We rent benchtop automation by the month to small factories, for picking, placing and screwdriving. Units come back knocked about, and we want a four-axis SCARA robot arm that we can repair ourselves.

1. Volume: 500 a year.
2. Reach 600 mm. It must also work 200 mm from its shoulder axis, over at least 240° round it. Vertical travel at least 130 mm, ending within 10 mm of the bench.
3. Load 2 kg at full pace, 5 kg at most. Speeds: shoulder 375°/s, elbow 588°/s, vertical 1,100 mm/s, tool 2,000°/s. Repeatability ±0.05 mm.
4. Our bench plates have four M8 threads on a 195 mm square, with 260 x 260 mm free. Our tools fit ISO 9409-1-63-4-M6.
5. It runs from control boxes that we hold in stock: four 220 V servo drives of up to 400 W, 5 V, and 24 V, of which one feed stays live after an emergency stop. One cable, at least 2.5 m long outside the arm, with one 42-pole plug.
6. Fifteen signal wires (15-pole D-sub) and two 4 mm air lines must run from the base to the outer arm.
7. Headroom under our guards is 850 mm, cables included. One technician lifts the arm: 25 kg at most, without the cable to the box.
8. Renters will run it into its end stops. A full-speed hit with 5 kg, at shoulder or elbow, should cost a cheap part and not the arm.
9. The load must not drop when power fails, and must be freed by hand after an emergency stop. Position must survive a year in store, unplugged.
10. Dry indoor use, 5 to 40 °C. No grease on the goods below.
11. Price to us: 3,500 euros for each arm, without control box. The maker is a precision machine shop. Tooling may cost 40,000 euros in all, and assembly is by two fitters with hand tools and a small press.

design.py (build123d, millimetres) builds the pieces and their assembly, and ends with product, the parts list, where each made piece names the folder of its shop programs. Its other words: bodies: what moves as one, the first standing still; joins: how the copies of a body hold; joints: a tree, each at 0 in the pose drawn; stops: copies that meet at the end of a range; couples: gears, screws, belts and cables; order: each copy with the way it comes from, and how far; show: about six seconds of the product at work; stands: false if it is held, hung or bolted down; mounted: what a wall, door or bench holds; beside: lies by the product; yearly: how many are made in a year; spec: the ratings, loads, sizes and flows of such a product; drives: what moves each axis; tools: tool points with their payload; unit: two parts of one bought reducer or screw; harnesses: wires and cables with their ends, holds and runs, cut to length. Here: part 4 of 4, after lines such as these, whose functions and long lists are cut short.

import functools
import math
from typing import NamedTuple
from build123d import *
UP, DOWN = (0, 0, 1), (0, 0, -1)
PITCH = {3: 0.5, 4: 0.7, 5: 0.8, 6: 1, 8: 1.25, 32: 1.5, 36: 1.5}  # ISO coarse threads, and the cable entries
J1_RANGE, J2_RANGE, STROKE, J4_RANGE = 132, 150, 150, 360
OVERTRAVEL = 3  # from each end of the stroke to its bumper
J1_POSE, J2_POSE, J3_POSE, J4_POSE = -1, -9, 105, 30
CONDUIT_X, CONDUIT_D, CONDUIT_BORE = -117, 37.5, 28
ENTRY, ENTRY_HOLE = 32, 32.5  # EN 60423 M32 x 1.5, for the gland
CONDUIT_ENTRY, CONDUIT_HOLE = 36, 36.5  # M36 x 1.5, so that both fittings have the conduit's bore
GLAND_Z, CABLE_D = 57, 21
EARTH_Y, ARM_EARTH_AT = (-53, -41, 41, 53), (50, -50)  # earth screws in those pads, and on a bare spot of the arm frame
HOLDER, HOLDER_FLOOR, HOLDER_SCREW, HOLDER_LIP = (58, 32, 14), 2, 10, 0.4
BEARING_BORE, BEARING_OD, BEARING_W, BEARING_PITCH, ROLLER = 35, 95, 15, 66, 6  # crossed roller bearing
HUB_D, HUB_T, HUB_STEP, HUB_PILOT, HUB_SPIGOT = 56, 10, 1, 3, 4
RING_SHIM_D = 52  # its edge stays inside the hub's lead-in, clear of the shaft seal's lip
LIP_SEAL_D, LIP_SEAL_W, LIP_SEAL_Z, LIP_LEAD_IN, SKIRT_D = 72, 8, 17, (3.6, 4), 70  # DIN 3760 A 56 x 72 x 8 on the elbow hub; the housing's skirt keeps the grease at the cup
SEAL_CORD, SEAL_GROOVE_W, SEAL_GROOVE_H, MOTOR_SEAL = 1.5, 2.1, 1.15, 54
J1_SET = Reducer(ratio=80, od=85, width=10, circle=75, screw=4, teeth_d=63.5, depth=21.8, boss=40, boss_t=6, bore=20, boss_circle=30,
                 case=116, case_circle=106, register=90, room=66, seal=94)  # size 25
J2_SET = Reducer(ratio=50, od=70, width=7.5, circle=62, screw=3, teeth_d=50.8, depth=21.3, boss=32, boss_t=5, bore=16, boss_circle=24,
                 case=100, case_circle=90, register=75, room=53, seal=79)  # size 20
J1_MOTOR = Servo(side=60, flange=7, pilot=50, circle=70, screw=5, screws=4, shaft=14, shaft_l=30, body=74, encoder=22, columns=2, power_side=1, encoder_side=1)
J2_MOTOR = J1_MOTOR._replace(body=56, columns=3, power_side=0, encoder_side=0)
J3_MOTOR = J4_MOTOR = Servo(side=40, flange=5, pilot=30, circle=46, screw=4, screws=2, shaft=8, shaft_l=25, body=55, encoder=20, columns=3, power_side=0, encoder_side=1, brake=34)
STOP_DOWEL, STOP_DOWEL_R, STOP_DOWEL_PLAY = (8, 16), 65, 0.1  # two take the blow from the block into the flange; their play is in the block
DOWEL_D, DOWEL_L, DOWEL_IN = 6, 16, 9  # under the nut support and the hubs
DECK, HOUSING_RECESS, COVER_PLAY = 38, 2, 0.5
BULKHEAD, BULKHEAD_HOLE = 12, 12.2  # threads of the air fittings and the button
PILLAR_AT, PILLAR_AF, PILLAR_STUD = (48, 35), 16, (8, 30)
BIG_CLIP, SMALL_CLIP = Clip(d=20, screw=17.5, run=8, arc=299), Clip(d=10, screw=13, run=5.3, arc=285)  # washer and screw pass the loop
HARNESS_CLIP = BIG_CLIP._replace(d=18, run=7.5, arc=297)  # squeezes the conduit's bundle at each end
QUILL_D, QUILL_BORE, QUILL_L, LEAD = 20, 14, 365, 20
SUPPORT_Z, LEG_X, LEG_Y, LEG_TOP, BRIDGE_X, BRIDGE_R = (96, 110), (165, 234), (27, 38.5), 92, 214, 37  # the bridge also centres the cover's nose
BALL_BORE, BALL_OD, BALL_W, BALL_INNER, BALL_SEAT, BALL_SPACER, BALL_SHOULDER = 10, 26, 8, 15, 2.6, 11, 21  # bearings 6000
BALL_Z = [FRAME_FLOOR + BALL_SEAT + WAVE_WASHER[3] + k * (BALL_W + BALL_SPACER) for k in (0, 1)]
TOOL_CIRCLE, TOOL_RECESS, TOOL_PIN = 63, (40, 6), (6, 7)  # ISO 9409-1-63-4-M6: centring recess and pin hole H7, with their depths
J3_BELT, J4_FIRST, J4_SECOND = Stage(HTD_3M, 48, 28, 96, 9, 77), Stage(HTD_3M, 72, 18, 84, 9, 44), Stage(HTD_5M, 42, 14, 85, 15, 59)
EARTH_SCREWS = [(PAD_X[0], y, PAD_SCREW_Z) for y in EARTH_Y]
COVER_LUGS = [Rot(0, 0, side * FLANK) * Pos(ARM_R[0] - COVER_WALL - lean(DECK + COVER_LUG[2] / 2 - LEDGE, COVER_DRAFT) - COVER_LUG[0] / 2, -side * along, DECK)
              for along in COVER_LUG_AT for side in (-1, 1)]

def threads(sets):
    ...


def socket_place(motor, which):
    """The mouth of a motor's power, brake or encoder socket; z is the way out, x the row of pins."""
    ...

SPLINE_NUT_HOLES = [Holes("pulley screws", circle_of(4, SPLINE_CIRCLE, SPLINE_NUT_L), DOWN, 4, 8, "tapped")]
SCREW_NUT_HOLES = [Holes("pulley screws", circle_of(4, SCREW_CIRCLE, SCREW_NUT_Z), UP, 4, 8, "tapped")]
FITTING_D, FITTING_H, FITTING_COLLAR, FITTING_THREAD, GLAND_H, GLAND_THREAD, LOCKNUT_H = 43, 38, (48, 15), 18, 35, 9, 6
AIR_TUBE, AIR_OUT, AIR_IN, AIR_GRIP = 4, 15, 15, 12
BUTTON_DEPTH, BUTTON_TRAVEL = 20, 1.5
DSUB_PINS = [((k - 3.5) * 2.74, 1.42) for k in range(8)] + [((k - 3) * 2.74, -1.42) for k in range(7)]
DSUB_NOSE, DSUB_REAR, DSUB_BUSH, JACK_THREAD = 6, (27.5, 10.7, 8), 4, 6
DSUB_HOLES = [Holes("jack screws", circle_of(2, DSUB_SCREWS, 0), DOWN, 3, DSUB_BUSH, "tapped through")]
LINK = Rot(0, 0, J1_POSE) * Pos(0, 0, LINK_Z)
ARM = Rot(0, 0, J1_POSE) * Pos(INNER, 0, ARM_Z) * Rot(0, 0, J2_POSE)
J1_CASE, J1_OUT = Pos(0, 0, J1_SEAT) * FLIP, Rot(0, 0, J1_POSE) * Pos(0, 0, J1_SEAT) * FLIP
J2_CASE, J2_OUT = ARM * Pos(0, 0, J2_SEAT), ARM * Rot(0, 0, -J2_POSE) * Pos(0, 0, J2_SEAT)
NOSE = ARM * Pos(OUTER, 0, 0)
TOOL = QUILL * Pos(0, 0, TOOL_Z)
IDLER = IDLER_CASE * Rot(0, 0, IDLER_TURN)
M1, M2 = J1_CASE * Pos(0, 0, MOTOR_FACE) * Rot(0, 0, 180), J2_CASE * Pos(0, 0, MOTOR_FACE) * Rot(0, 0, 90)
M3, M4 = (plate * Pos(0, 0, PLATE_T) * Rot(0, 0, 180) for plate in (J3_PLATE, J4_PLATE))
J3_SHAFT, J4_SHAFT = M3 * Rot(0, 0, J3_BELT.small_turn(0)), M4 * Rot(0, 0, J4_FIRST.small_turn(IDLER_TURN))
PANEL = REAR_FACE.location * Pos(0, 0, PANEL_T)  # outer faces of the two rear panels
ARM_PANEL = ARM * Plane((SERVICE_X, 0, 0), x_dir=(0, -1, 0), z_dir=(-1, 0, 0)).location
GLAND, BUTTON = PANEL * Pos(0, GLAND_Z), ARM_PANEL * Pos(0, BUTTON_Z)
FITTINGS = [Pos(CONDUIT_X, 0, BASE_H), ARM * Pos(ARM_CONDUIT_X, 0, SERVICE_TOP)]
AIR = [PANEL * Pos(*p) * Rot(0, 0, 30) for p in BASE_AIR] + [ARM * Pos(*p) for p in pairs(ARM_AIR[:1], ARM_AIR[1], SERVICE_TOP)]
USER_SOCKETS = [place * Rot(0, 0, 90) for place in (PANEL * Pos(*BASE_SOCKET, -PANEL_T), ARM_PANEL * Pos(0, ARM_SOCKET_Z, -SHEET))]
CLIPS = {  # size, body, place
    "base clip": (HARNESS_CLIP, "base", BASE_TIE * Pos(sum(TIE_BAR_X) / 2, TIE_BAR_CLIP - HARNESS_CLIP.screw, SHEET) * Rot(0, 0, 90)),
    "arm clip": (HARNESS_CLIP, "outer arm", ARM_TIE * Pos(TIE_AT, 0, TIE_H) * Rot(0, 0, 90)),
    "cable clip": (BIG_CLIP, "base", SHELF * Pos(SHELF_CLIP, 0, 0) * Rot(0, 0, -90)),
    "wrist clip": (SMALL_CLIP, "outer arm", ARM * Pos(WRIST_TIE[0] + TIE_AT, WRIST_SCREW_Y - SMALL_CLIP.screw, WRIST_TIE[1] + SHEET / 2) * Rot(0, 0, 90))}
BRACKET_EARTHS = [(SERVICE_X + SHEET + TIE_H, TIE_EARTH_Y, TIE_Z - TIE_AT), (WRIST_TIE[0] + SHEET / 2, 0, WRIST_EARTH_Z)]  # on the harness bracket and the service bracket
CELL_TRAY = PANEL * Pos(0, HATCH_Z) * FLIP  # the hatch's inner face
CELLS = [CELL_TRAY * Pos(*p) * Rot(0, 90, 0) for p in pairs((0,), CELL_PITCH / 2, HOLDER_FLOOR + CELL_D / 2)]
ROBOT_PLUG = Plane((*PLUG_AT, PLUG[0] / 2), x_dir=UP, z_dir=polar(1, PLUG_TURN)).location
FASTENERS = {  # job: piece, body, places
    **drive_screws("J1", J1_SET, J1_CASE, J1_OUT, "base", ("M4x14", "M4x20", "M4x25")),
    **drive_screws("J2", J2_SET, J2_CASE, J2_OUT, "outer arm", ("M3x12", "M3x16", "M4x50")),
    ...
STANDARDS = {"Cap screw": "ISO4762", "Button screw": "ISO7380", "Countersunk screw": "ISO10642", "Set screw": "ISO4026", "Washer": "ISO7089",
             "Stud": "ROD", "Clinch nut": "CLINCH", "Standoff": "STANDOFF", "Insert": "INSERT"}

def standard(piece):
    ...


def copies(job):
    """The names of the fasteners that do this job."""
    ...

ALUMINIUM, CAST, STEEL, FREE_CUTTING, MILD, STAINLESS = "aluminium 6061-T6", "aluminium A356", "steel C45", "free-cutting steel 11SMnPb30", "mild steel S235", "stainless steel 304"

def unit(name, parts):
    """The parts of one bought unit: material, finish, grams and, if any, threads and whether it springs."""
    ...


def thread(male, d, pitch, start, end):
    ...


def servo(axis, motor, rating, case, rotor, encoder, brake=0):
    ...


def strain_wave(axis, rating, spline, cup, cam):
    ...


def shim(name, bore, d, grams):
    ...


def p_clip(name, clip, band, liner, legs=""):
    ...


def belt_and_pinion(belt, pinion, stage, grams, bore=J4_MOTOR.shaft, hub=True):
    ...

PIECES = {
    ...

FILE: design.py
    **servo("J3", J3_MOTOR, "100 W, 0.32 N m, 1.1 A, flange 40, 6000 rpm", 290, 90, 30, brake=190),
    **servo("J4", J4_MOTOR, "100 W, 0.32 N m, 1.1 A, flange 40, 6000 rpm", 290, 90, 30, brake=190),
    **strain_wave("J1", "25, 80 to 1, 63 N m", 190, 90, 130),
    **strain_wave("J2", "20, 50 to 1, 25 N m", 130, 56, 74),
    **shim("J1 cup shim", J1_SET.bore, J1_SET.boss, 0.6),
    **shim("J2 cup shim", J2_SET.bore, J2_SET.boss, 0.4),
    **shim("Ring shim", BEARING_BORE, RING_SHIM_D, 1),
    **unit("bolted crossed roller bearing 35 x 95 x 15, sealed, plain holes, static 22.3 kN", {
        "Roller bearing outer ring": ("bearing steel", "ground steel", 371), "Roller bearing inner ring": ("bearing steel", "ground steel", 249)}),
    **unit(f"ball screw spline 20 x 20, hollow shaft {QUILL_L} long with circlip groove, with rotary screw nut 7.3 kN and rotary spline nut 66 N m", {
        "Quill": ("bearing steel", "ground steel", 400), "Screw nut": ("bearing steel", "ground steel", 180, threads(SCREW_NUT_HOLES)),
        "Screw nut bearing": ("bearing steel", "ground steel", 150),
        "Spline nut": ("bearing steel", "ground steel", 240, threads(SPLINE_NUT_HOLES)), "Spline nut bearing": ("bearing steel", "ground steel", 150)}),
    **belt_and_pinion("J3 belt", "J3 motor pulley", J3_BELT, 20),
    **belt_and_pinion("J4 first belt", "J4 motor pulley", J4_FIRST, 9),
    **belt_and_pinion("J4 second belt", "Idler pulley", J4_SECOND, 11, BALL_BORE, hub=False),
    "Idler bearing outer ring": {"bought": "BEARING 6000"},
    "Idler bearing inner ring": {"bought": "BEARING 6000"},
    **unit("shaft circlip DIN 471 10 x 1, groove 9.6 x 1.1", {"Shaft circlip": ("spring steel", "blackened spring steel", 0.4, [], True)}),
    **unit("bore circlip DIN 472 26 x 1.2, groove 27.2 x 1.3", {"Bore circlip": ("spring steel", "blackened spring steel", 1.6, [], True)}),
    **unit("round-ended key 5 x 5 x 16 to DIN 6885 A", {"Motor key": (STEEL, "bright steel", 2.9)}),
    **unit("round-ended key 3 x 3 x 14 to DIN 6885 A", {"Pulley key": (STEEL, "bright steel", 0.9)}),
    **unit("shaft circlip DIN 471 20 x 1.2, groove 19 x 1.3", {"Quill circlip": ("spring steel", "blackened spring steel", 1.3, [], True)}),
    **unit("wave spring washer for bearing 6000, 25.6 x 21.4 x 0.3, 40 N", {"Wave washer": ("spring steel", "blackened spring steel", 0.4, [], True)}),
    **unit("large or penny washer ISO7093 M3, 9 x 0.8, zinc steel", {"Large washer M3": ("steel", "zinc steel", 0.35)}),
    **unit("serrated lock washer M4, DIN 6798 A", {"Lock washer M4": ("spring steel", "zinc steel", 0.15)}),
    **unit(f"rotary shaft seal {HUB_D} x {LIP_SEAL_D} x {LIP_SEAL_W}, type A, nbr", {"J2 shaft seal": ("rubber NBR", "black rubber", 30)}),
    "J1 O-ring": {"bought": f"ORING {J1_SET.seal}x{SEAL_CORD}", "material": "rubber NBR"},
    "J2 O-ring": {"bought": f"ORING {J2_SET.seal}x{SEAL_CORD}", "material": "rubber NBR"},
    "Motor O-ring": {"bought": f"ORING {MOTOR_SEAL}x{SEAL_CORD}", "material": "rubber NBR"},
    "Dowel": {"bought": f"ISO2338 {DOWEL_D}x{DOWEL_L}"},
    **unit(f"hardened parallel pin {STOP_DOWEL[0]} m6 x {STOP_DOWEL[1]} to ISO 8734", {"Stop dowel": ("bearing steel", "blackened steel", 6.3)}),
    **p_clip("P-clip", BIG_CLIP, 8, 2.1, f", long legs with the hole {BIG_CLIP.screw} from its axis"),
    **p_clip("Harness P-clip", HARNESS_CLIP, 7.6, 1.9, f", long legs with the hole {HARNESS_CLIP.screw} from its axis"),
    **p_clip("Small P-clip", SMALL_CLIP, 5.4, 1.1),
    **unit("lithium cell ER14505, 3.6 V, 2.6 Ah", {"Encoder battery": ("nickel steel can with filling", "#5a3d8c plastic", 19)}),
    **unit("battery holder 2 x AA, 58 x 32 x 14, spring contacts, two leads for each cell", {"Battery holder": ("PP", "black plastic", 9)}),
    **unit("cable gland M32 x 1.5, cable 15 to 22 mm, nylon", {"Cable gland": ("PA6", "black plastic", 34, thread(True, ENTRY, PITCH[ENTRY], 0, -GLAND_THREAD))}),
    **unit(f"swivel conduit gland M36 x 1.5 for corrugated conduit of bore {CONDUIT_BORE}, nylon", {
        "Conduit fitting": ("PA6", "black plastic", 42, thread(True, CONDUIT_ENTRY, PITCH[CONDUIT_ENTRY], 0, -FITTING_THREAD))}),
    **unit("hex lock nut M36x1.5, 46 across flats, nylon", {"Locknut M36": ("PA6", "black plastic", 6, thread(False, CONDUIT_ENTRY, PITCH[CONDUIT_ENTRY], 0, LOCKNUT_H))}),
    **unit("hex lock nut M32x1.5, 36 across flats, brass", {"Locknut M32": ("brass", "nickel", 16, thread(False, ENTRY, PITCH[ENTRY], 0, LOCKNUT_H))}),
    **unit("heavy-duty plug, size 10B hood with top entry and gland for 15 to 22 mm, 42 poles and earth, 250 V 10 A", {"Robot plug": ("aluminium", "#b5ab94 paint", 260)}),
    **unit("push-in pneumatic bulkhead union M12 x 1, 4 mm tube, 10 bar", {"Air fitting": ("brass", "nickel", 16, thread(True, BULKHEAD, 1, 0, -12))}),
    **unit("hex lock nut M12x1, 14 across flats", {"Air fitting nut": ("brass", "nickel", 1.4, thread(False, BULKHEAD, 1, 0, 3))}),
    **unit("blanking plug for 4 mm push-in fittings", {"Air plug": ("PBT", "black plastic", 1.5)}),
    **unit("D-sub 15 panel socket with crimp contacts and M3 bushes, 3 A", {"User socket": ("steel", "nickel", 9, threads(DSUB_HOLES))}),
    **unit(f"D-sub jack screw M3 x {JACK_THREAD}", {"Jack screw": ("brass", "nickel", 0.9, thread(True, 3, PITCH[3], 0, -JACK_THREAD))}),
    **unit("panel push button 12 mm, momentary, flush, 2 A, with plug socket", {
        "Brake button body": (STAINLESS, "stainless steel", 5, thread(True, BULKHEAD, 0.75, 0, -12)), "Brake button": (STAINLESS, "stainless steel", 0.8)}),
    **unit("panel nut M12x0.75", {"Brake button nut": ("brass", "nickel", 1.1, thread(False, BULKHEAD, 0.75, 0, 3))}),
    **{piece: {"bought": standard(piece), "finish": "blackened steel" if piece.startswith(("Cap", "Set", "Counter")) else "zinc steel"}
       for piece, _, _ in FASTENERS.values() if piece.rsplit(" ", 1)[0] in STANDARDS}}

LUGS = [f"Cover lug-{k + 1}" for k in range(len(COVER_LUGS))]
BODIES = {
    "base": ["Base-1"],
    "J1 rotor": ["J1 rotor-1", "J1 wave generator-1", "J1 Oldham ring-1", "J1 Oldham hub-1", "Motor key-1", "Shaft spacer-1", "End washer-1"],
    "inner link": ["Inner link-1", "Link lid-1", "Stop pin-1", "Elbow buffer-1", "Shoulder stop pin-1", "Shoulder stop pin-2", "Dowel-3", "Dowel-4",
                   "Roller bearing inner ring-1", "Roller bearing inner ring-2", "J1 hub-1", "J1 flexspline-1", "J1 clamp ring-1",
                   "J2 hub-1", "J2 flexspline-1", "J2 clamp ring-1", "J1 cup shim-1", "J2 cup shim-1", *[f"Ring shim-{n}" for n in (1, 2, 3, 4)]],
    "outer arm": ["Arm frame-1", "Roller bearing outer ring-2", "J2 housing-1", "J2 circular spline-1", "J2 O-ring-1", "J2 O-ring-2", "Motor O-ring-2", "J2 adapter-1", "J2 motor-1",
                  "J2 encoder-1", "Spline nut bearing-1", "Screw nut bearing-1", "Nut support-1", "Dowel-1", "Dowel-2", "Idler bracket-1", "Idler bearing outer ring-1",
                  "Idler bearing outer ring-2", "Wave washer-1", "Bore circlip-1", "Elbow stop block-1", "J2 shaft seal-1", "Motor riser-1", "Motor riser-2", "Motor plate-1", "Motor plate-2",
                  "J3 motor-1", "J3 brake-1", "J3 encoder-1", "J4 motor-1", "J4 brake-1", "J4 encoder-1", "J3 belt-1", "J4 first belt-1", "J4 second belt-1",
                  "Pillar-1", "Pillar-2", "Harness bracket-1", "Service bracket-1", "Conduit fitting-2", "Locknut M36-1", "Air fitting-3", "Air fitting-4",
                  "Air fitting nut-3", "Air fitting nut-4", "Air plug-3", "Air plug-4", "User socket-2", "Brake button body-1", "Brake button nut-1", "Cover-1", "Eye plate-1",
                  *LUGS, "Harness P-clip band-2", "Harness P-clip liner-2", "Small P-clip band-1", "Small P-clip liner-1"],
    "J2 rotor": ["J2 rotor-1", "J2 wave generator-1", "J2 Oldham ring-1", "J2 Oldham hub-1", "Motor key-2", "Shaft spacer-2", "End washer-2"],
    "spline nut": ["Spline nut-1", "Spline pulley-1"],
    "quill": ["Quill-1", "Stop collar-1", "Upper collar-1", "Quill circlip-1", "Bumper-1", "Bumper-2", "Tool flange-1"],
    "screw nut": ["Screw nut-1", "Screw pulley-1"],
    "J3 rotor": ["J3 rotor-1", "J3 motor pulley-1", "Pulley key-1"],
    "idler": ["Idler shaft-1", "Pulley key-3", "Idler wheel-1", "Idler pulley-1", "End washer-3", "Idler spacer-1", "Shaft circlip-1", "Idler bearing inner ring-1", "Idler bearing inner ring-2"],
    "J4 rotor": ["J4 rotor-1", "J4 motor pulley-1", "Pulley key-2"],
    "brake button": ["Brake button-1"]}
for job, (_, body, _) in FASTENERS.items():
    BODIES[body] += copies(job)


# ================================================================ order of assembly
def at(frame, x=0.0, y=0.0, z=0.0):
    return [round(v, 3) for v in (frame * Pos(x, y, z)).position]


def way(frame, x=0, y=0, z=1):
    return [round(v, 6) for v in (frame * Pos(x, y, z)).position - frame.position]


def put(*names, side=UP, travel=40):
    return {"put": list(names), "from": list(side), "travel": travel}


def fasten(job, travel=60):
    return put(*copies(job), side=way(FASTENERS[job][2][0]), travel=travel)


def group(name, first, *steps):
    return {"group": name, "steps": [{"put": first}, *steps]}


def hub_steps(axis, n, side):
    """The hub goes into its bearing in open view; its journal centres both shims."""
    back = [-v for v in side]
    return [put(f"Roller bearing outer ring-{n}", f"Roller bearing inner ring-{n}", side=back), fasten(f"{axis} bearing"),
            group(f"{axis} hub", [f"{axis} hub-1"], put(f"Ring shim-{2 * n - 1}", side=back)), put(f"@{axis} hub", side=side, travel=80), put(f"Ring shim-{2 * n}", side=back)]


def drive_steps(axis, n, side, far):
    """From the motor's side: the hub's screws, the reducer, then the motor with its adapter and wave generator."""
    back, case = [-v for v in side], (J1_CASE, J2_CASE)[n - 1]
    housing = [put("J2 O-ring-1"), put("J2 housing-1")] * (n == 2)
    return [
        fasten(f"{axis} hub", far), put(f"{axis} cup shim-1", side=side, travel=far),
        put(f"{axis} flexspline-1", side=side, travel=far), put(f"{axis} clamp ring-1", side=side, travel=far), fasten(f"{axis} cup", far), *housing,
        put(f"{axis} circular spline-1", side=side, travel=far), fasten(f"{axis} spline", far), put(f"{axis} O-ring-{n}", side=side, travel=far),
        group(f"{axis} drive", [f"{axis} motor-1", f"{axis} rotor-1", f"{axis} encoder-1"],
              put(f"Motor O-ring-{n}", side=back), put(f"{axis} adapter-1", side=back), fasten(f"{axis} motor", 120),
              put(f"Shaft spacer-{n}", side=back), put(f"Motor key-{n}", side=way(case, 1, 0, 0), travel=10),
              put(*[f"{axis} {part}-1" for part in ("wave generator", "Oldham ring", "Oldham hub")], side=back), put(f"End washer-{n}", side=back), fasten(f"{axis} shaft")),
        put(f"@{axis} drive", side=side, travel=far), fasten(f"{axis} adapter", far)]


def belt_motor(axis, n, shaft):
    return [group(f"{axis} drive", [f"{axis} {part}-1" for part in ("motor", "rotor", "brake", "encoder")], put(f"Motor plate-{n}", side=DOWN), fasten(f"{axis} motor", 120),
                  put(f"Pulley key-{n}", side=way(shaft, 1, 0, 0), travel=10), put(f"{axis} motor pulley-1", side=DOWN), fasten(f"{axis} shaft washer"), fasten(f"{axis} shaft"),
                  fasten(f"{axis} pinion")),
            put(f"@{axis} drive", travel=160), fasten(f"{axis} plate washers", 160), fasten(f"{axis} plate", 160)]


def through_panel(name, nut, frame):
    return [put(*name, side=way(frame)), put(*nut, side=way(frame, z=-1), travel=25)]


def clip_steps(job, name, n):
    return [put(f"{name} band-{n}", f"{name} liner-{n}", side=way(CLIPS[job][2]), travel=25), fasten(f"{job} washer", 25), fasten(job, 25)]


ORDER = [
    {"put": ["Base-1"]},
    group("shoulder", ["Inner link-1"], put("Link lid-1", side=DOWN), fasten("link lid"), put("Dowel-3", "Shoulder stop pin-1", "Shoulder stop pin-2", side=DOWN, travel=60),
          put("Dowel-4", "Stop pin-1", travel=60), put("Elbow buffer-1"),
          group("J1 housing", ["J1 housing-1"], put("Stop dowel-1", "Stop dowel-2"), put("Stop block-1"), *hub_steps("J1", 1, DOWN)),
          put("@J1 housing", side=DOWN, travel=60), *drive_steps("J1", 1, DOWN, 100)),
    put("@shoulder", travel=160), fasten("flange"),  # the link is swung aside by hand for the seven screws under it
    fasten("stop block"), put("Conduit fitting-1"),
    group("frame", ["Arm frame-1"], put("J2 shaft seal-1", "Elbow stop block-1", side=DOWN), fasten("elbow block"), put("Dowel-1", "Dowel-2"), *hub_steps("J2", 2, UP)),
    put("@frame"),
    *drive_steps("J2", 2, UP, 140),
    put("Spline nut bearing-1", "Spline nut-1", travel=60), fasten("spline nut"), put("Spline pulley-1"), fasten("spline pulley"),
    group("idler", ["Idler bracket-1"], put("Wave washer-1"),
          group("idler shaft", ["Idler shaft-1"], put("Idler bearing outer ring-2", "Idler bearing inner ring-2", side=DOWN), put("Idler spacer-1", side=DOWN),
                put("Idler bearing outer ring-1", "Idler bearing inner ring-1", side=DOWN), put("Shaft circlip-1", side=DOWN)),  # pressed on by their inner rings, up to the collar
          put("@idler shaft"), put("Bore circlip-1"), put("Pulley key-3", side=way(IDLER, 1, 0, 0)), put("Idler wheel-1", travel=60), put("Idler pulley-1"), put("End washer-3"),
          fasten("idler shaft")),
    put("@idler", travel=160), fasten("idler washers", 160), fasten("idler", 160),
    put("J4 first belt-1", travel=140), put("J4 second belt-1", travel=140), put("Motor riser-1", "Motor riser-2", travel=140),
    *belt_motor("J4", 2, J4_SHAFT),
    group("quill", ["Quill-1", "Screw nut-1", "Screw nut bearing-1"], put("Nut support-1", travel=170), fasten("screw nut", 300),
          put("Screw pulley-1", side=DOWN, travel=300), fasten("screw pulley", 300), put("J3 belt-1", side=DOWN, travel=300)),
    put("@quill", travel=360), fasten("support"),
    *belt_motor("J3", 1, J3_SHAFT),
    put("Bumper-2"), put("Upper collar-1"), put("Quill circlip-1"), fasten("upper collar", 30),
    put("Bumper-1", side=DOWN, travel=80), put("Stop collar-1", side=DOWN, travel=80), fasten("lower collar"),
    put("Tool flange-1", side=DOWN, travel=60), fasten("tool flat"), fasten("tool clamp"),
    fasten("pillars", 160), put("Pillar-1", "Pillar-2", travel=180),
    group("service", ["Service bracket-1"], fasten("service nuts", 10), fasten("service earth nut", 10), fasten("wrist clip nut", 10),
          *through_panel(["Conduit fitting-2"], ["Locknut M36-1"], FITTINGS[1]),
          *through_panel(["Air fitting-3", "Air fitting-4"], ["Air fitting nut-3", "Air fitting nut-4"], AIR[2]), put("Air plug-3", "Air plug-4"),
          group("harness bracket", ["Harness bracket-1"], fasten("harness bracket nuts"), fasten("harness earth nut"), fasten("arm clip nut")),
          put("@harness bracket", side=way(ARM, 0, 1, 0), travel=70), fasten("harness bracket"),
          *through_panel(["Brake button body-1", "Brake button-1"], ["Brake button nut-1"], BUTTON), put("User socket-2", side=way(ARM_PANEL, z=-1)), fasten("arm socket")),
    put("@service", travel=250), fasten("service lip"), fasten("service top"),
    group("floor", ["Floor plate-1"], put(*copies("standoffs"), side=DOWN), put("Battery board-1", "Brake board-1"), fasten("board")),
    put("@floor", side=DOWN, travel=60), fasten("floor"), put("Robot plug-1"),
    group("tie plate", ["Tie plate-1"], fasten("base clip nut"), *clip_steps("base clip", "Harness P-clip", 1)),  # closed round the harness in the window
    put("@tie plate", side=way(PANEL), travel=60), fasten("tie plate"), *clip_steps("arm clip", "Harness P-clip", 2), *clip_steps("wrist clip", "Small P-clip", 1),
    *[fasten(f"{place} earth{part}") for place in ("base", "arm", "bracket") for part in (" washers", "")],  # over the harnesses' rings
    fasten("site earth lock"), fasten("site earth washer"), fasten("site earth"),
    group("rear panel", ["Rear panel-1"], *through_panel(["Cable gland-1"], ["Locknut M32-1"], GLAND),
          *through_panel(["Air fitting-1", "Air fitting-2"], ["Air fitting nut-1", "Air fitting nut-2"], PANEL), put("Air plug-1", "Air plug-2", side=way(PANEL)),
          put("User socket-1", side=way(PANEL, z=-1)), fasten("base socket"),
          group("cable bracket", ["Cable bracket-1"], fasten("cable bracket nuts"), fasten("cable clip nut")),
          put("@cable bracket", side=way(PANEL, z=-1)), fasten("cable bracket"), *clip_steps("cable clip", "P-clip", 1)),
    put("@rear panel", side=way(PANEL)), fasten("rear panel"),  # panel and gland are slid on the robot cable before its ends are made
    group("hatch", ["Battery hatch-1"], put("Battery holder-1", side=way(CELL_TRAY)), fasten("cell holder"), put("Encoder battery-1", "Encoder battery-2", side=way(CELL_TRAY))),
    put("@hatch", side=way(PANEL)), fasten("hatch"),
    group("cover", ["Cover-1"], put(*LUGS, side=DOWN), fasten("cover inserts")),  # cemented on a jig that stands for ledge and deck
    put("@cover", travel=280), fasten("cover rim"), fasten("cover nose"), put("Eye plate-1"), fasten("cover front"), fasten("cover rear")]


# ================================================================ wiring
# Supply rails, all but the last from the control box through the robot plug; its stop circuit cuts the motor phases and the two brake outputs:
#   motor phases   four servo drives, 220 V three-phase; J1 2.8 A, J2 1.6 A, J3 and J4 1.1 A, three times that for seconds
#   24 V, 0.6 A    two brake outputs, switched on the high side; 0 V is earthed, so a short to the frame applies the brake
#   24 V, 0.6 A    release supply, taken ahead of the stop circuit, fused at 1.1 A on the brake board
#   5 V, 0.5 A     encoder supply, on a heavy pair of the robot cable, fused at 1.1 A on the battery board
#   3.6 V, 0.1 mA  encoder backup, from the two cells behind the hatch
# The robot cable is one round hybrid cable; glands seal on its jacket at both ends, and a clip clamps it in the base. Phases, brake pairs and encoder pairs each lie in a screen of their own.
# Motors: drives 1 to 4, through the robot cable; to J2, J3 and J4 through the plug pair in the base, which carries no other circuit, and a screened cable each.
# Brakes of J3 and J4: from their outputs through a diode each on the brake board, which also has their suppressors, and on through the screened brake cable.
# Release button: on the third pair of that cable. It switches the release supply straight onto both coils, through two more diodes, so it also works after an emergency stop.
# Encoders: one RS-485 pair from each drive to the battery board, and from there a screened cable each.
# Earth: 2.5 mm2 from the plug's leading earth contact, which is on its hood, to a screw in the base casting; a terminal outside takes a second conductor.
# Three more screws there take the motors, the screens and the outer arm, where frame, service bracket and harness bracket each have a lead and a screw.
# Each screen is carried on by its drain wire (SCREEN): to the plug, to the casting and to the case of its motor, encoder or button.
# A cable of fifteen user cores and two air tubes run from the base's rear panel through the conduit to the outer arm.
# In the conduit all lie loose and greased, so that each twists by itself between the two rubber-lined clips.
BOARD_SOCKETS = {"J1": (-10, 14), "J2": (19, -14), "J3": (-16, -14), "BT1": (12, 14), "BT2": (24, 14)}
BRAKE_SOCKETS = {"J1": (8, -14), "J2": (-6, 14)}
MOTORS = {1: (M1, J1_MOTOR, 2.8), 2: (M2, J2_MOTOR, 1.6), 3: (M3, J3_MOTOR, 1.1), 4: (M4, J4_MOTOR, 1.1)}
ARM_AXES = (2, 3, 4)
COLOURS = ["red", "black", "blue", "violet", "green", "grey", "yellow", "brown", "orange", "white"]
EARTH, SCREEN = ("PE", "green-yellow", 0), ("SCREEN", "grey", 0)  # a core: net, colour, amps
BRAKE_AXES, BRAKE_AMPS = (3, 4), 0.3
BRAKE_INPUT = [("RELEASE_SUPPLY", "orange", 2 * BRAKE_AMPS), ("BRAKE_0V", "blue", 2 * BRAKE_AMPS), ("BRAKE3", "brown", BRAKE_AMPS), ("BRAKE4", "white", BRAKE_AMPS), SCREEN]
BRAKE_PINS = {  # in the order of the brake board's output
    "brake3.1": ("COIL3", "brown", BRAKE_AMPS), "brake3.2": ("BRAKE_0V", "blue", BRAKE_AMPS), "brake4.1": ("COIL4", "white", BRAKE_AMPS), "brake4.2": ("BRAKE_0V", "black", BRAKE_AMPS),
    "button.1": ("RELEASE_24V", "orange", 2 * BRAKE_AMPS), "button.2": ("RELEASE", "violet", 2 * BRAKE_AMPS), "button.3": SCREEN}
USER_CORES = [(f"USER{k + 1}", COLOURS[k % len(COLOURS)], 0.5) for k in range(len(DSUB_PINS))]
SIGNAL_CORES = [(net, COLOURS[k], 0.5 if k < 2 else 0.02) for k, net in enumerate(["+5V_IN", "GND", *[f"SD{axis}_{line}" for axis in MOTORS for line in "PN"]])]

ENCODER_INPUT = [net for net, _, _ in (*SIGNAL_CORES, SCREEN, SCREEN)]
WORLD, FORWARD, REARWARD = Location(), (1, 0, 0), (-1, 0, 0)
BY_LENGTH = "by length: no branch reaches the next motor along the arm"
PAIRS_CABLE = "6x0.14 screened twisted pair robot cable", 4.8
PLUG_PAIR = Plane((-78, 39, 58), x_dir=(1, -1, 0), z_dir=(1, 1, 0)).location


def encoder_cores(axis):
    return [("+5V", "red", 0.125), ("GND", "black", 0.125), ("VBAT", "orange", 0.001), SCREEN, (f"SD{axis}_P", "blue", 0.02), (f"SD{axis}_N", "violet", 0.02)]


def encoder_nets(axis):
    return [net for net, _, _ in encoder_cores(axis)]


def motor_cores(axis):
    """In the order of its power socket's pins."""
    amps = MOTORS[axis][2]
    return [(f"U{axis}", "red", amps), (f"V{axis}", "white", amps), (f"W{axis}", "black", amps), EARTH, *[SCREEN] * (axis in ARM_AXES)]


PAIR_CORES = [core for axis in ARM_AXES for core in motor_cores(axis)]
BASE_PINS = {f"{end}.{k + 1}": core for end, its in (("motor1", motor_cores(1)), ("pair", PAIR_CORES)) for k, core in enumerate(its)}
PHASE_PINS = {pin: core for pin, core in BASE_PINS.items() if core not in (EARTH, SCREEN)}
SUPPLY_CORES, DATA_CORES = SIGNAL_CORES[:2], SIGNAL_CORES[2:]
SUPPLY_SPLICES = ["5V splice", "0V splice"]  # crimped; short tails go on from them, as the board's plug takes no heavy core
ROBOT_CORES = [  # pin of the plug, core, mm2, where it ends in the base; an empty row of the plug parts the phases from the rest
    ("PE", EARTH, 2.5, "earth.1"),
    *[(k + 1, core, 0.75, pin) for k, (pin, core) in enumerate(PHASE_PINS.items())], ("HOOD", SCREEN, 0.5, "screen splice.1"),
    *[(22 + k, core, 0.34, f"brake board.{k + 1}") for k, core in enumerate(BRAKE_INPUT)],
    *[(32 + k, core, 1.5, f"{SUPPLY_SPLICES[k]}.1") for k, core in enumerate(SUPPLY_CORES)],
    *[(32 + k, core, 0.34, f"board.{k + 1}") for k, core in enumerate([*DATA_CORES, SCREEN], len(SUPPLY_CORES))]]


def plug(on, by, frame, z=0.0, out=1, **more):
    return {"on": on, "by": by, "at": at(frame, z=z), "out": way(frame, z=out), "row": way(frame, 1, 0, 0), **more}


def power_plug(axis):
    frame, motor, _ = MOTORS[axis]
    return plug(f"J{axis} motor-1", f"Mini-Fit 2x{motor.columns}", frame * socket_place(motor, "power"), keyed=BY_LENGTH)


def brake_plug(axis):
    frame, motor, _ = MOTORS[axis]
    return plug(f"J{axis} brake-1", "Micro-Fit 2x1", frame * socket_place(motor, "brake"), keyed=BY_LENGTH)


def encoder_plug(axis):
    frame, motor, _ = MOTORS[axis]
    return plug(f"J{axis} encoder-1", "Micro-Fit 2x3", frame * socket_place(motor, "encoder"), keyed=BY_LENGTH)


def user_plug(n, **more):
    return plug(f"User socket-{n}", "D-sub 15", USER_SOCKETS[n - 1], -DSUB_REAR[2], -1, drawn=f"User socket-{n}", fitted_in_place=True, **more)


def pair_half(out, mates, **more):
    return {"by": f"Mini-Fit 2x{math.ceil(len(PAIR_CORES) / 2)}", "at": at(PLUG_PAIR), "out": way(PLUG_PAIR, z=out), "row": way(PLUG_PAIR, 1, 0, 0), "mates": f"{mates}.pair", **more}


def board_plug(reference, board="Battery board-1", **more):
    return {"board": board, "ref": reference, **more}


def earth_ring(k):
    return {"on": "Base-1", "by": "ring M4", "at": list(EARTH_SCREWS[k]), "out": list(DOWN), "row": list(REARWARD)}


def bracket_ring(on, place):
    return {"on": on, "by": "ring M4", "at": at(ARM, *place), "out": list(DOWN), "row": way(ARM, *FORWARD)}


def hold(frame, place, along, **by):
    return {**by, "at": at(frame, *place), "along": way(frame, *along)}


def clip_hold(job, by, after=None):
    clip, _, frame = CLIPS[job]
    return hold(frame, (0, 0, clip.height), (0, 1, 0), by=by, after=after or by)


def wire(core, start, end, size):
    net, colour, amps = core
    return [net, start, end, f"{size} {colour}", amps]


def cable(kind, d, start, end, cores, pins, first=1):
    """pins: at its start, or the first of them; first: the first pin at its end."""
    pins = range(pins, pins + len(cores)) if isinstance(pins, int) else pins
    return {"kind": kind, "d": d, "from": start, "to": end, "cores": [[net, str(pin), str(first + k), colour, amps] for k, (pin, (net, colour, amps)) in enumerate(zip(pins, cores))]}


def encoder_cable(axis, first_pin):
    return cable(*PAIRS_CABLE, "board", f"encoder{axis}", encoder_cores(axis), first_pin)


def motor_cable(axis):
    cores = motor_cores(axis)
    return cable(f"{len(cores) - 1}x0.5 screened robot cable 600 V", 6, "pair", f"motor{axis}", cores, PAIR_CORES.index(cores[0]) + 1)


TAPE_END, COIL_STEPS = (-378, -295, 14), 48
COIL = Spline(TAPE_END, (-305, -413, 11), (-133, -484, 11), (106, -515, 11), (234, -450, 11), (285, -335, 11), (245, -205, 11), (66, -130, 11), (-125, -155, 11), (-206, -293, 11),
              (-126, -468, 34), (-11, -599, 20), (125, -708, 12), (235, -700, 29), (ROBOT_PLUG * Pos(0, 0, -30)).position,
              ROBOT_PLUG.position)
HARNESSES = [
    {"name": "Conduit", "after": "Robot plug-1",  # the part that flexes; it is made and tested on the bench, and changed without solder
     "ends": {
         "pair": pair_half(-1, "Robot cable"), "board": board_plug("J3"), "brake board": board_plug("J2", "Brake board-1"), "earth": earth_ring(3),
         "earth splice": hold(ARM, (22, -32, 200), FORWARD, by="splice", body="outer arm"),
         "arm earth": {"on": "Arm frame-1", "by": "ring M4", "at": at(ARM, *ARM_EARTH_AT, DECK), "out": way(ARM, *FORWARD), "row": list(UP)},
         "harness earth": bracket_ring("Harness bracket-1", BRACKET_EARTHS[0]), "service earth": bracket_ring("Service bracket-1", BRACKET_EARTHS[1]),
         **{f"motor{axis}": power_plug(axis) for axis in ARM_AXES},
         **{f"encoder{axis}": encoder_plug(axis) for axis in ARM_AXES},
         **{f"brake{axis}": brake_plug(axis) for axis in BRAKE_AXES},
         "strip": hold(ARM, (35, -12, 183), (0.96, -0.2, 0.2), by="strip", body="outer arm"),
         "button": plug("Brake button body-1", "JST PH 3", BUTTON, -BUTTON_DEPTH, -1),
         "user1": user_plug(1), "user2": user_plug(2, exit=way(ARM, 0, 1, 0)),
         **{f"air{k + 1}": plug(f"Air fitting-{k + 1}", "fitting", frame, -AIR_IN, -1) for k, frame in enumerate(AIR)}},
     "holds": {
         "base clip": clip_hold("base clip", "Harness P-clip liner-1", "@tie plate"),
         "base fitting": hold(FITTINGS[0], (0, 0, FITTING_H / 2), UP, by="Conduit fitting-1"),  # the fittings grip the conduit, the clips next to them the cables
         "arm fitting": hold(FITTINGS[1], (0, 0, FITTING_H / 2), DOWN, by="Conduit fitting-2"),
         "arm clip": clip_hold("arm clip", "Harness P-clip liner-2"), "wrist clip": clip_hold("wrist clip", "Small P-clip liner-1"),
         "pillar tie": hold(ARM, (PILLAR_AT[0], -PILLAR_AT[1] - PILLAR_AF / 2 - 2, 140), DOWN, tie="Pillar-1")},
     "runs": [
         ["base clip", 78, "pair"], ["base clip", 120, "board"], ["base clip", 125, "brake board"], ["base clip", 115, "user1"], ["base clip", 105, "air1"], ["base clip", 120, "air2"],
         ["base clip", 75, "earth"], ["base clip", 54.5, "base fitting"],
         {"via": ["base fitting", 880, [-111, 0, 336], [-60, 0, 465], [42, 0, 564], [200, -3, 625], "arm fitting"], "cover": f"conduit {CONDUIT_BORE}"},
         ["arm fitting", 52, "arm clip"], ["arm clip", 105, "user2"],
         *[["arm clip", 90, at(ARM, 6, side * 12, 196), end] for side, end in ((-1, "air3"), (1, "air4"))],
         ["arm clip", 48, "encoder2"], ["arm clip", 100, "motor2"], ["arm clip", 95, "encoder4"], ["arm clip", 140, at(ARM, 38, 13, 166), "motor4"],
         ["arm clip", 61, "earth splice", 85, "pillar tie", 110, at(ARM, 66, -49, 70), "arm earth"], ["earth splice", 56, "harness earth"], ["earth splice", 75, "service earth"],
         ["arm clip", 74, "strip", 42, "wrist clip"], {"via": ["strip", 75, "button"], "cover": "sleeve"},
         ["wrist clip", 115, "motor3"], ["wrist clip", 80, "encoder3"], *[{"via": ["wrist clip", length, end], "cover": "sleeve"} for length, end in ((145, "brake3"), (80, "brake4"))]],
     "wires": [
         *[wire(EARTH, "earth splice.1", f"{end}.1", "1.5 mm2 flex") for end in ("earth", "arm earth", "harness earth", "service earth")],
         *[wire(core, f"strip.{k + 1}", pin, "0.14 mm2") for k, (pin, core) in enumerate(BRAKE_PINS.items())]],
     "cables": [
         *map(motor_cable, ARM_AXES), *[encoder_cable(axis, 1 + k * len(encoder_cores(axis))) for k, axis in enumerate(ARM_AXES)],
         cable(*PAIRS_CABLE, "brake board", "strip", BRAKE_PINS.values(), 1), cable(f"{len(USER_CORES)}x0.08 robot cable", 5, "user1", "user2", USER_CORES, 1),
         *[{"kind": "PU hose 4x2.5", "d": AIR_TUBE, "from": f"air{k}", "to": f"air{k + 2}"} for k in (1, 2)]]},
    {"name": "Robot cable", "after": "Robot plug-1",
     "ends": {
         "plug": plug("Robot plug-1", "heavy-duty", ROBOT_PLUG, out=-1, drawn="Robot plug-1", amps=10),
         "strip": hold(WORLD, (-114, 0, GLAND_Z), FORWARD, by="strip"),
         "earth": earth_ring(0), "screens": earth_ring(1), "motor earths": earth_ring(2),
         "screen splice": hold(WORLD, (-80, -26, 76), (0, -1, 0), by="splice"), "earth splice": hold(WORLD, (-78, 30, 92), (0, 1, 0), by="splice"),
         **{splice: hold(WORLD, (-76, -30, z), (0, -1, 0), by="splice") for splice, z in zip(SUPPLY_SPLICES, (62, 54))},
         "pair": pair_half(1, "Conduit", fitted_in_place=True), "motor1": power_plug(1), "board": board_plug("J1"), "brake board": board_plug("J1", "Brake board-1")},
     "holds": {
         "tape start": hold(WORLD, (-304, -51, 38), (-0.72, -0.68, -0.14)), "tape end": hold(WORLD, TAPE_END, (0.36, -0.93, 0)),
         "gland": hold(GLAND, (0, 0, GLAND_H / 2), DOWN, by="Cable gland-1", after="@rear panel"), "clip": clip_hold("cable clip", "P-clip liner-1", "@rear panel"),
         "fork": hold(WORLD, (-92, 0, GLAND_Z), FORWARD)},
     "runs": [
         ["gland", 154, "tape start"], {"via": ["tape start", 275, "tape end"], "cover": "dark grey tape"},
         {"via": ["tape end", 2320, *[at(WORLD, *COIL @ (k / COIL_STEPS)) for k in range(1, COIL_STEPS)], "plug"], "dressed": True},
         ["gland", 36.5, "clip", 16, "strip", 22, "fork"], {"via": ["fork", 58, "board"], "cover": "twisted"}, {"via": ["fork", 58, "brake board"], "cover": "sleeve"},
         ["fork", 48, "motor1"], ["fork", 100, [-62, 48, 35], "pair"], ["fork", 90, "earth"],
         ["fork", 40, "screen splice", 70, "screens"], ["fork", 58, "earth splice", 70, "motor earths"], *[["fork", 38, splice] for splice in SUPPLY_SPLICES]],
     "wires": [
         *[wire(core, f"strip.{k + 1}", end, f"{size} mm2") for k, (_, core, size, end) in enumerate(ROBOT_CORES)],
         *[wire(core, pin, "earth splice.1", "0.75 mm2") for pin, core in BASE_PINS.items() if core == EARTH],
         *[wire(core, pin, "screen splice.1", "0.5 mm2") for pin, core in BASE_PINS.items() if core == SCREEN],
         *[wire(core, f"{SUPPLY_SPLICES[k]}.1", f"board.{k + 1}", "0.34 mm2") for k, core in enumerate(SUPPLY_CORES)],
         wire(EARTH, "earth splice.1", "motor earths.1", "2.5 mm2"), wire(SCREEN, "screen splice.1", "screens.1", "0.75 mm2"),
         wire(SCREEN, f"board.{len(ENCODER_INPUT)}", "screen splice.1", "AWG22")],
     "cables": [cable(f"{len(PHASE_PINS)}x0.75 screened hybrid cable 600 V with earth core and screened twisted pairs", CABLE_D, "plug", "strip",
                      [(net, f"{colour} {size} mm2", amps) for _, (net, colour, amps), size, _ in ROBOT_CORES], [pin for pin, *_ in ROBOT_CORES])]},
    {"name": "J1 encoder lead", "after": "Robot plug-1", "ends": {"board": board_plug("J2"), "encoder1": encoder_plug(1)},
     "runs": [["board", 150, [-85, -40, 62], "encoder1"]], "cables": [encoder_cable(1, 1)]},
    *[{"name": f"Battery lead {k}", "after": "Robot plug-1",
       "ends": {"cell": plug("Battery holder-1", "lead", CELLS[k - 1], HOLDER[0] / 2), "board": board_plug(f"BT{k}", keyed="either cell may take either socket")},
       "runs": [{"via": ["cell", 180, "board"], "cover": "twisted"}],
       "wires": [[f"CELL{k}", "cell.1", "board.1", "AWG26 red", 0.001], ["GND", "cell.2", "board.2", "AWG26 black", 0.001]]} for k in (1, 2)]]


def hinge(name, on, moves, frame, z=0.0, **more):
    return {"name": name, "type": "hinge", "on": on, "moves": moves, "at": at(frame, z=z), "axis": list(UP), **more}


def belt_couple(follows, drive, between, belt):
    return {"follows": follows, "drive": drive, "between": between, "belt": belt}


product = {
    "name": "Four-axis SCARA robot, 600 mm reach",
    "yearly": 500,
    "pieces": PIECES,
    "bodies": BODIES,
    "joins": [
        *[[name, "Inner link-1", "press"] for name in ("Stop pin-1", "Shoulder stop pin-1", "Shoulder stop pin-2")],  # the frame's groove and the shoulder flange also keep them in
        *[[f"Stop dowel-{n}", "J1 housing-1", "press"] for n in (1, 2)],
        *[[name, "Arm frame-1", "press"] for name in ("Dowel-1", "Dowel-2", "J2 shaft seal-1")],
        *[[name, "Inner link-1", "press"] for name in ("Dowel-3", "Dowel-4")],
        ["Elbow buffer-1", "Stop pin-1", "press"],  # stretched over its tip
        *[[lug, "Cover-1", "glue"] for lug in LUGS],  # solvent cement
        *[[insert, lug, "press"] for insert, lug in zip(copies("cover inserts"), LUGS)],
        *[[name, "Floor plate-1", "press"] for name in copies("standoffs")],
        *[[name, "Harness bracket-1", "press"] for job in ("harness bracket nuts", "harness earth nut", "arm clip nut") for name in copies(job)],
        *[[name, "Cable bracket-1", "press"] for job in ("cable bracket nuts", "cable clip nut") for name in copies(job)],
        [*copies("base clip nut"), "Tie plate-1", "press"],
        *[[name, "Service bracket-1", "press"] for job in ("service nuts", "service earth nut", "wrist clip nut") for name in copies(job)],
        *[[f"Idler bearing inner ring-{n}", "Idler shaft-1", "press"] for n in (1, 2)],
        *[[name, "Quill-1", "clamp"] for name in ("Stop collar-1", "Upper collar-1", "Tool flange-1")],
        *[[f"Bumper-{n}", "Quill-1", "press"] for n in (1, 2)],  # stretched over the quill
        *[["Battery holder-1", f"Encoder battery-{n}", "snap"] for n in (1, 2)],
        *[[f"Air plug-{n}", f"Air fitting-{n}", "press"] for n in (1, 2, 3, 4)]],  # the fitting's grab ring holds each plug
    "joints": [
        hinge("J1", "base", "inner link", LINK, range=[-J1_RANGE - J1_POSE, J1_RANGE - J1_POSE]),
        hinge("J2", "inner link", "outer arm", ARM, range=[-J2_RANGE - J2_POSE, J2_RANGE - J2_POSE]),
        hinge("J4", "outer arm", "spline nut", NOSE, DECK, range=[-J4_RANGE - J4_POSE, J4_RANGE - J4_POSE]),
        {"name": "J3", "type": "slide", "on": "spline nut", "moves": "quill", "at": at(NOSE, z=DECK), "axis": list(UP), "range": [J3_POSE - STROKE, J3_POSE]},
        hinge("J1 rotor", "base", "J1 rotor", M1),
        hinge("J2 rotor", "outer arm", "J2 rotor", M2),
        hinge("screw nut", "outer arm", "screw nut", NOSE, SUPPORT_Z[0]),
        hinge("J3 rotor", "outer arm", "J3 rotor", M3),
        hinge("idler", "outer arm", "idler", IDLER, BALL_Z[1]),
        hinge("J4 rotor", "outer arm", "J4 rotor", M4),
        {"name": "brake release", "type": "slide", "on": "outer arm", "moves": "brake button", "at": at(BUTTON), "axis": way(BUTTON, z=-1), "range": [0, BUTTON_TRAVEL]}],
    "stops": [{"joint": "J3", "at": J3_POSE + OVERTRAVEL, "between": ["Bumper-1", "Spline nut-1"]},
              {"joint": "J3", "at": J3_POSE - STROKE - OVERTRAVEL, "between": ["Bumper-2", "Screw nut-1"]}],
    "couples": [
        {"follows": "J1 rotor", "drive": "J1", "ratio": -J1_SET.ratio, "between": ["J1 wave generator-1", "J1 flexspline-1"], "unit": True},
        {"follows": "J2 rotor", "drive": "J2", "ratio": J2_SET.ratio, "between": ["J2 wave generator-1", "J2 flexspline-1"], "unit": True},
        # the screw nut, and J3's motor with it, also turns one to one with J4, so that the quill keeps its height
        {"follows": "screw nut", "drive": "J3", "ratio": -360 / LEAD, "between": ["Screw nut-1", "Quill-1"], "unit": True},
        belt_couple("J3 rotor", "screw nut", ["J3 motor pulley-1", "Screw pulley-1"], "J3 belt-1"),
        belt_couple("idler", "J4", ["Idler pulley-1", "Spline pulley-1"], "J4 second belt-1"),
        belt_couple("J4 rotor", "idler", ["J4 motor pulley-1", "Idler wheel-1"], "J4 first belt-1")],
    "drives": [  # J1 and J2: the reducer's rating or motor x ratio x 0.75, whichever is less; J3 and J4: motor x ratio x 0.9, J4's peak by its belt
        {"joint": "J1", "by": ["J1 motor-1", "J1 rotor-1"], "rated": 63, "peak": 137, "speed": 375},
        {"joint": "J2", "by": ["J2 motor-1", "J2 rotor-1"], "rated": 24, "peak": 56, "speed": 588},
        {"joint": "J3", "by": ["J3 motor-1", "J3 rotor-1"], "rated": 155, "peak": 460, "speed": 1100, "brake": True, "with": "J4"},
        {"joint": "J4", "by": ["J4 motor-1", "J4 rotor-1"], "rated": 3.4, "peak": 8, "speed": 2000, "brake": True}],
    "tools": [{"on": "Tool flange-1", "at": at(TOOL), "payload_kg": 5}],  # the greatest load; 2 kg at full acceleration
    "harnesses": HARNESSES,
    "order": ORDER,
    "show": [
        {"move": {"J3": 100}, "seconds": 0.5},
        {"move": {"J1": -20, "J2": -45, "J4": 65}, "seconds": 1},
        {"move": {"J3": -35}, "seconds": 0.5},
        {"move": {"J3": 100}, "seconds": 0.5},
        {"move": {"J1": 45, "J2": 110, "J4": -300}, "seconds": 1.5},
        {"move": {"J3": -35}, "seconds": 0.5},
        {"move": {"J3": 100}, "seconds": 0.5},
        {"move": {"J1": 0, "J2": 0, "J4": 0}, "seconds": 1},
        {"move": {"J3": 0}, "seconds": 0.5}],
    "spec": {"grams": 19500, "mates": [["Tool flange-1", f"PCD {TOOL_CIRCLE}"]]},
    "stands": False,
    "mounted": ["Base-1"],
    "beside": ["Robot plug-1"]}
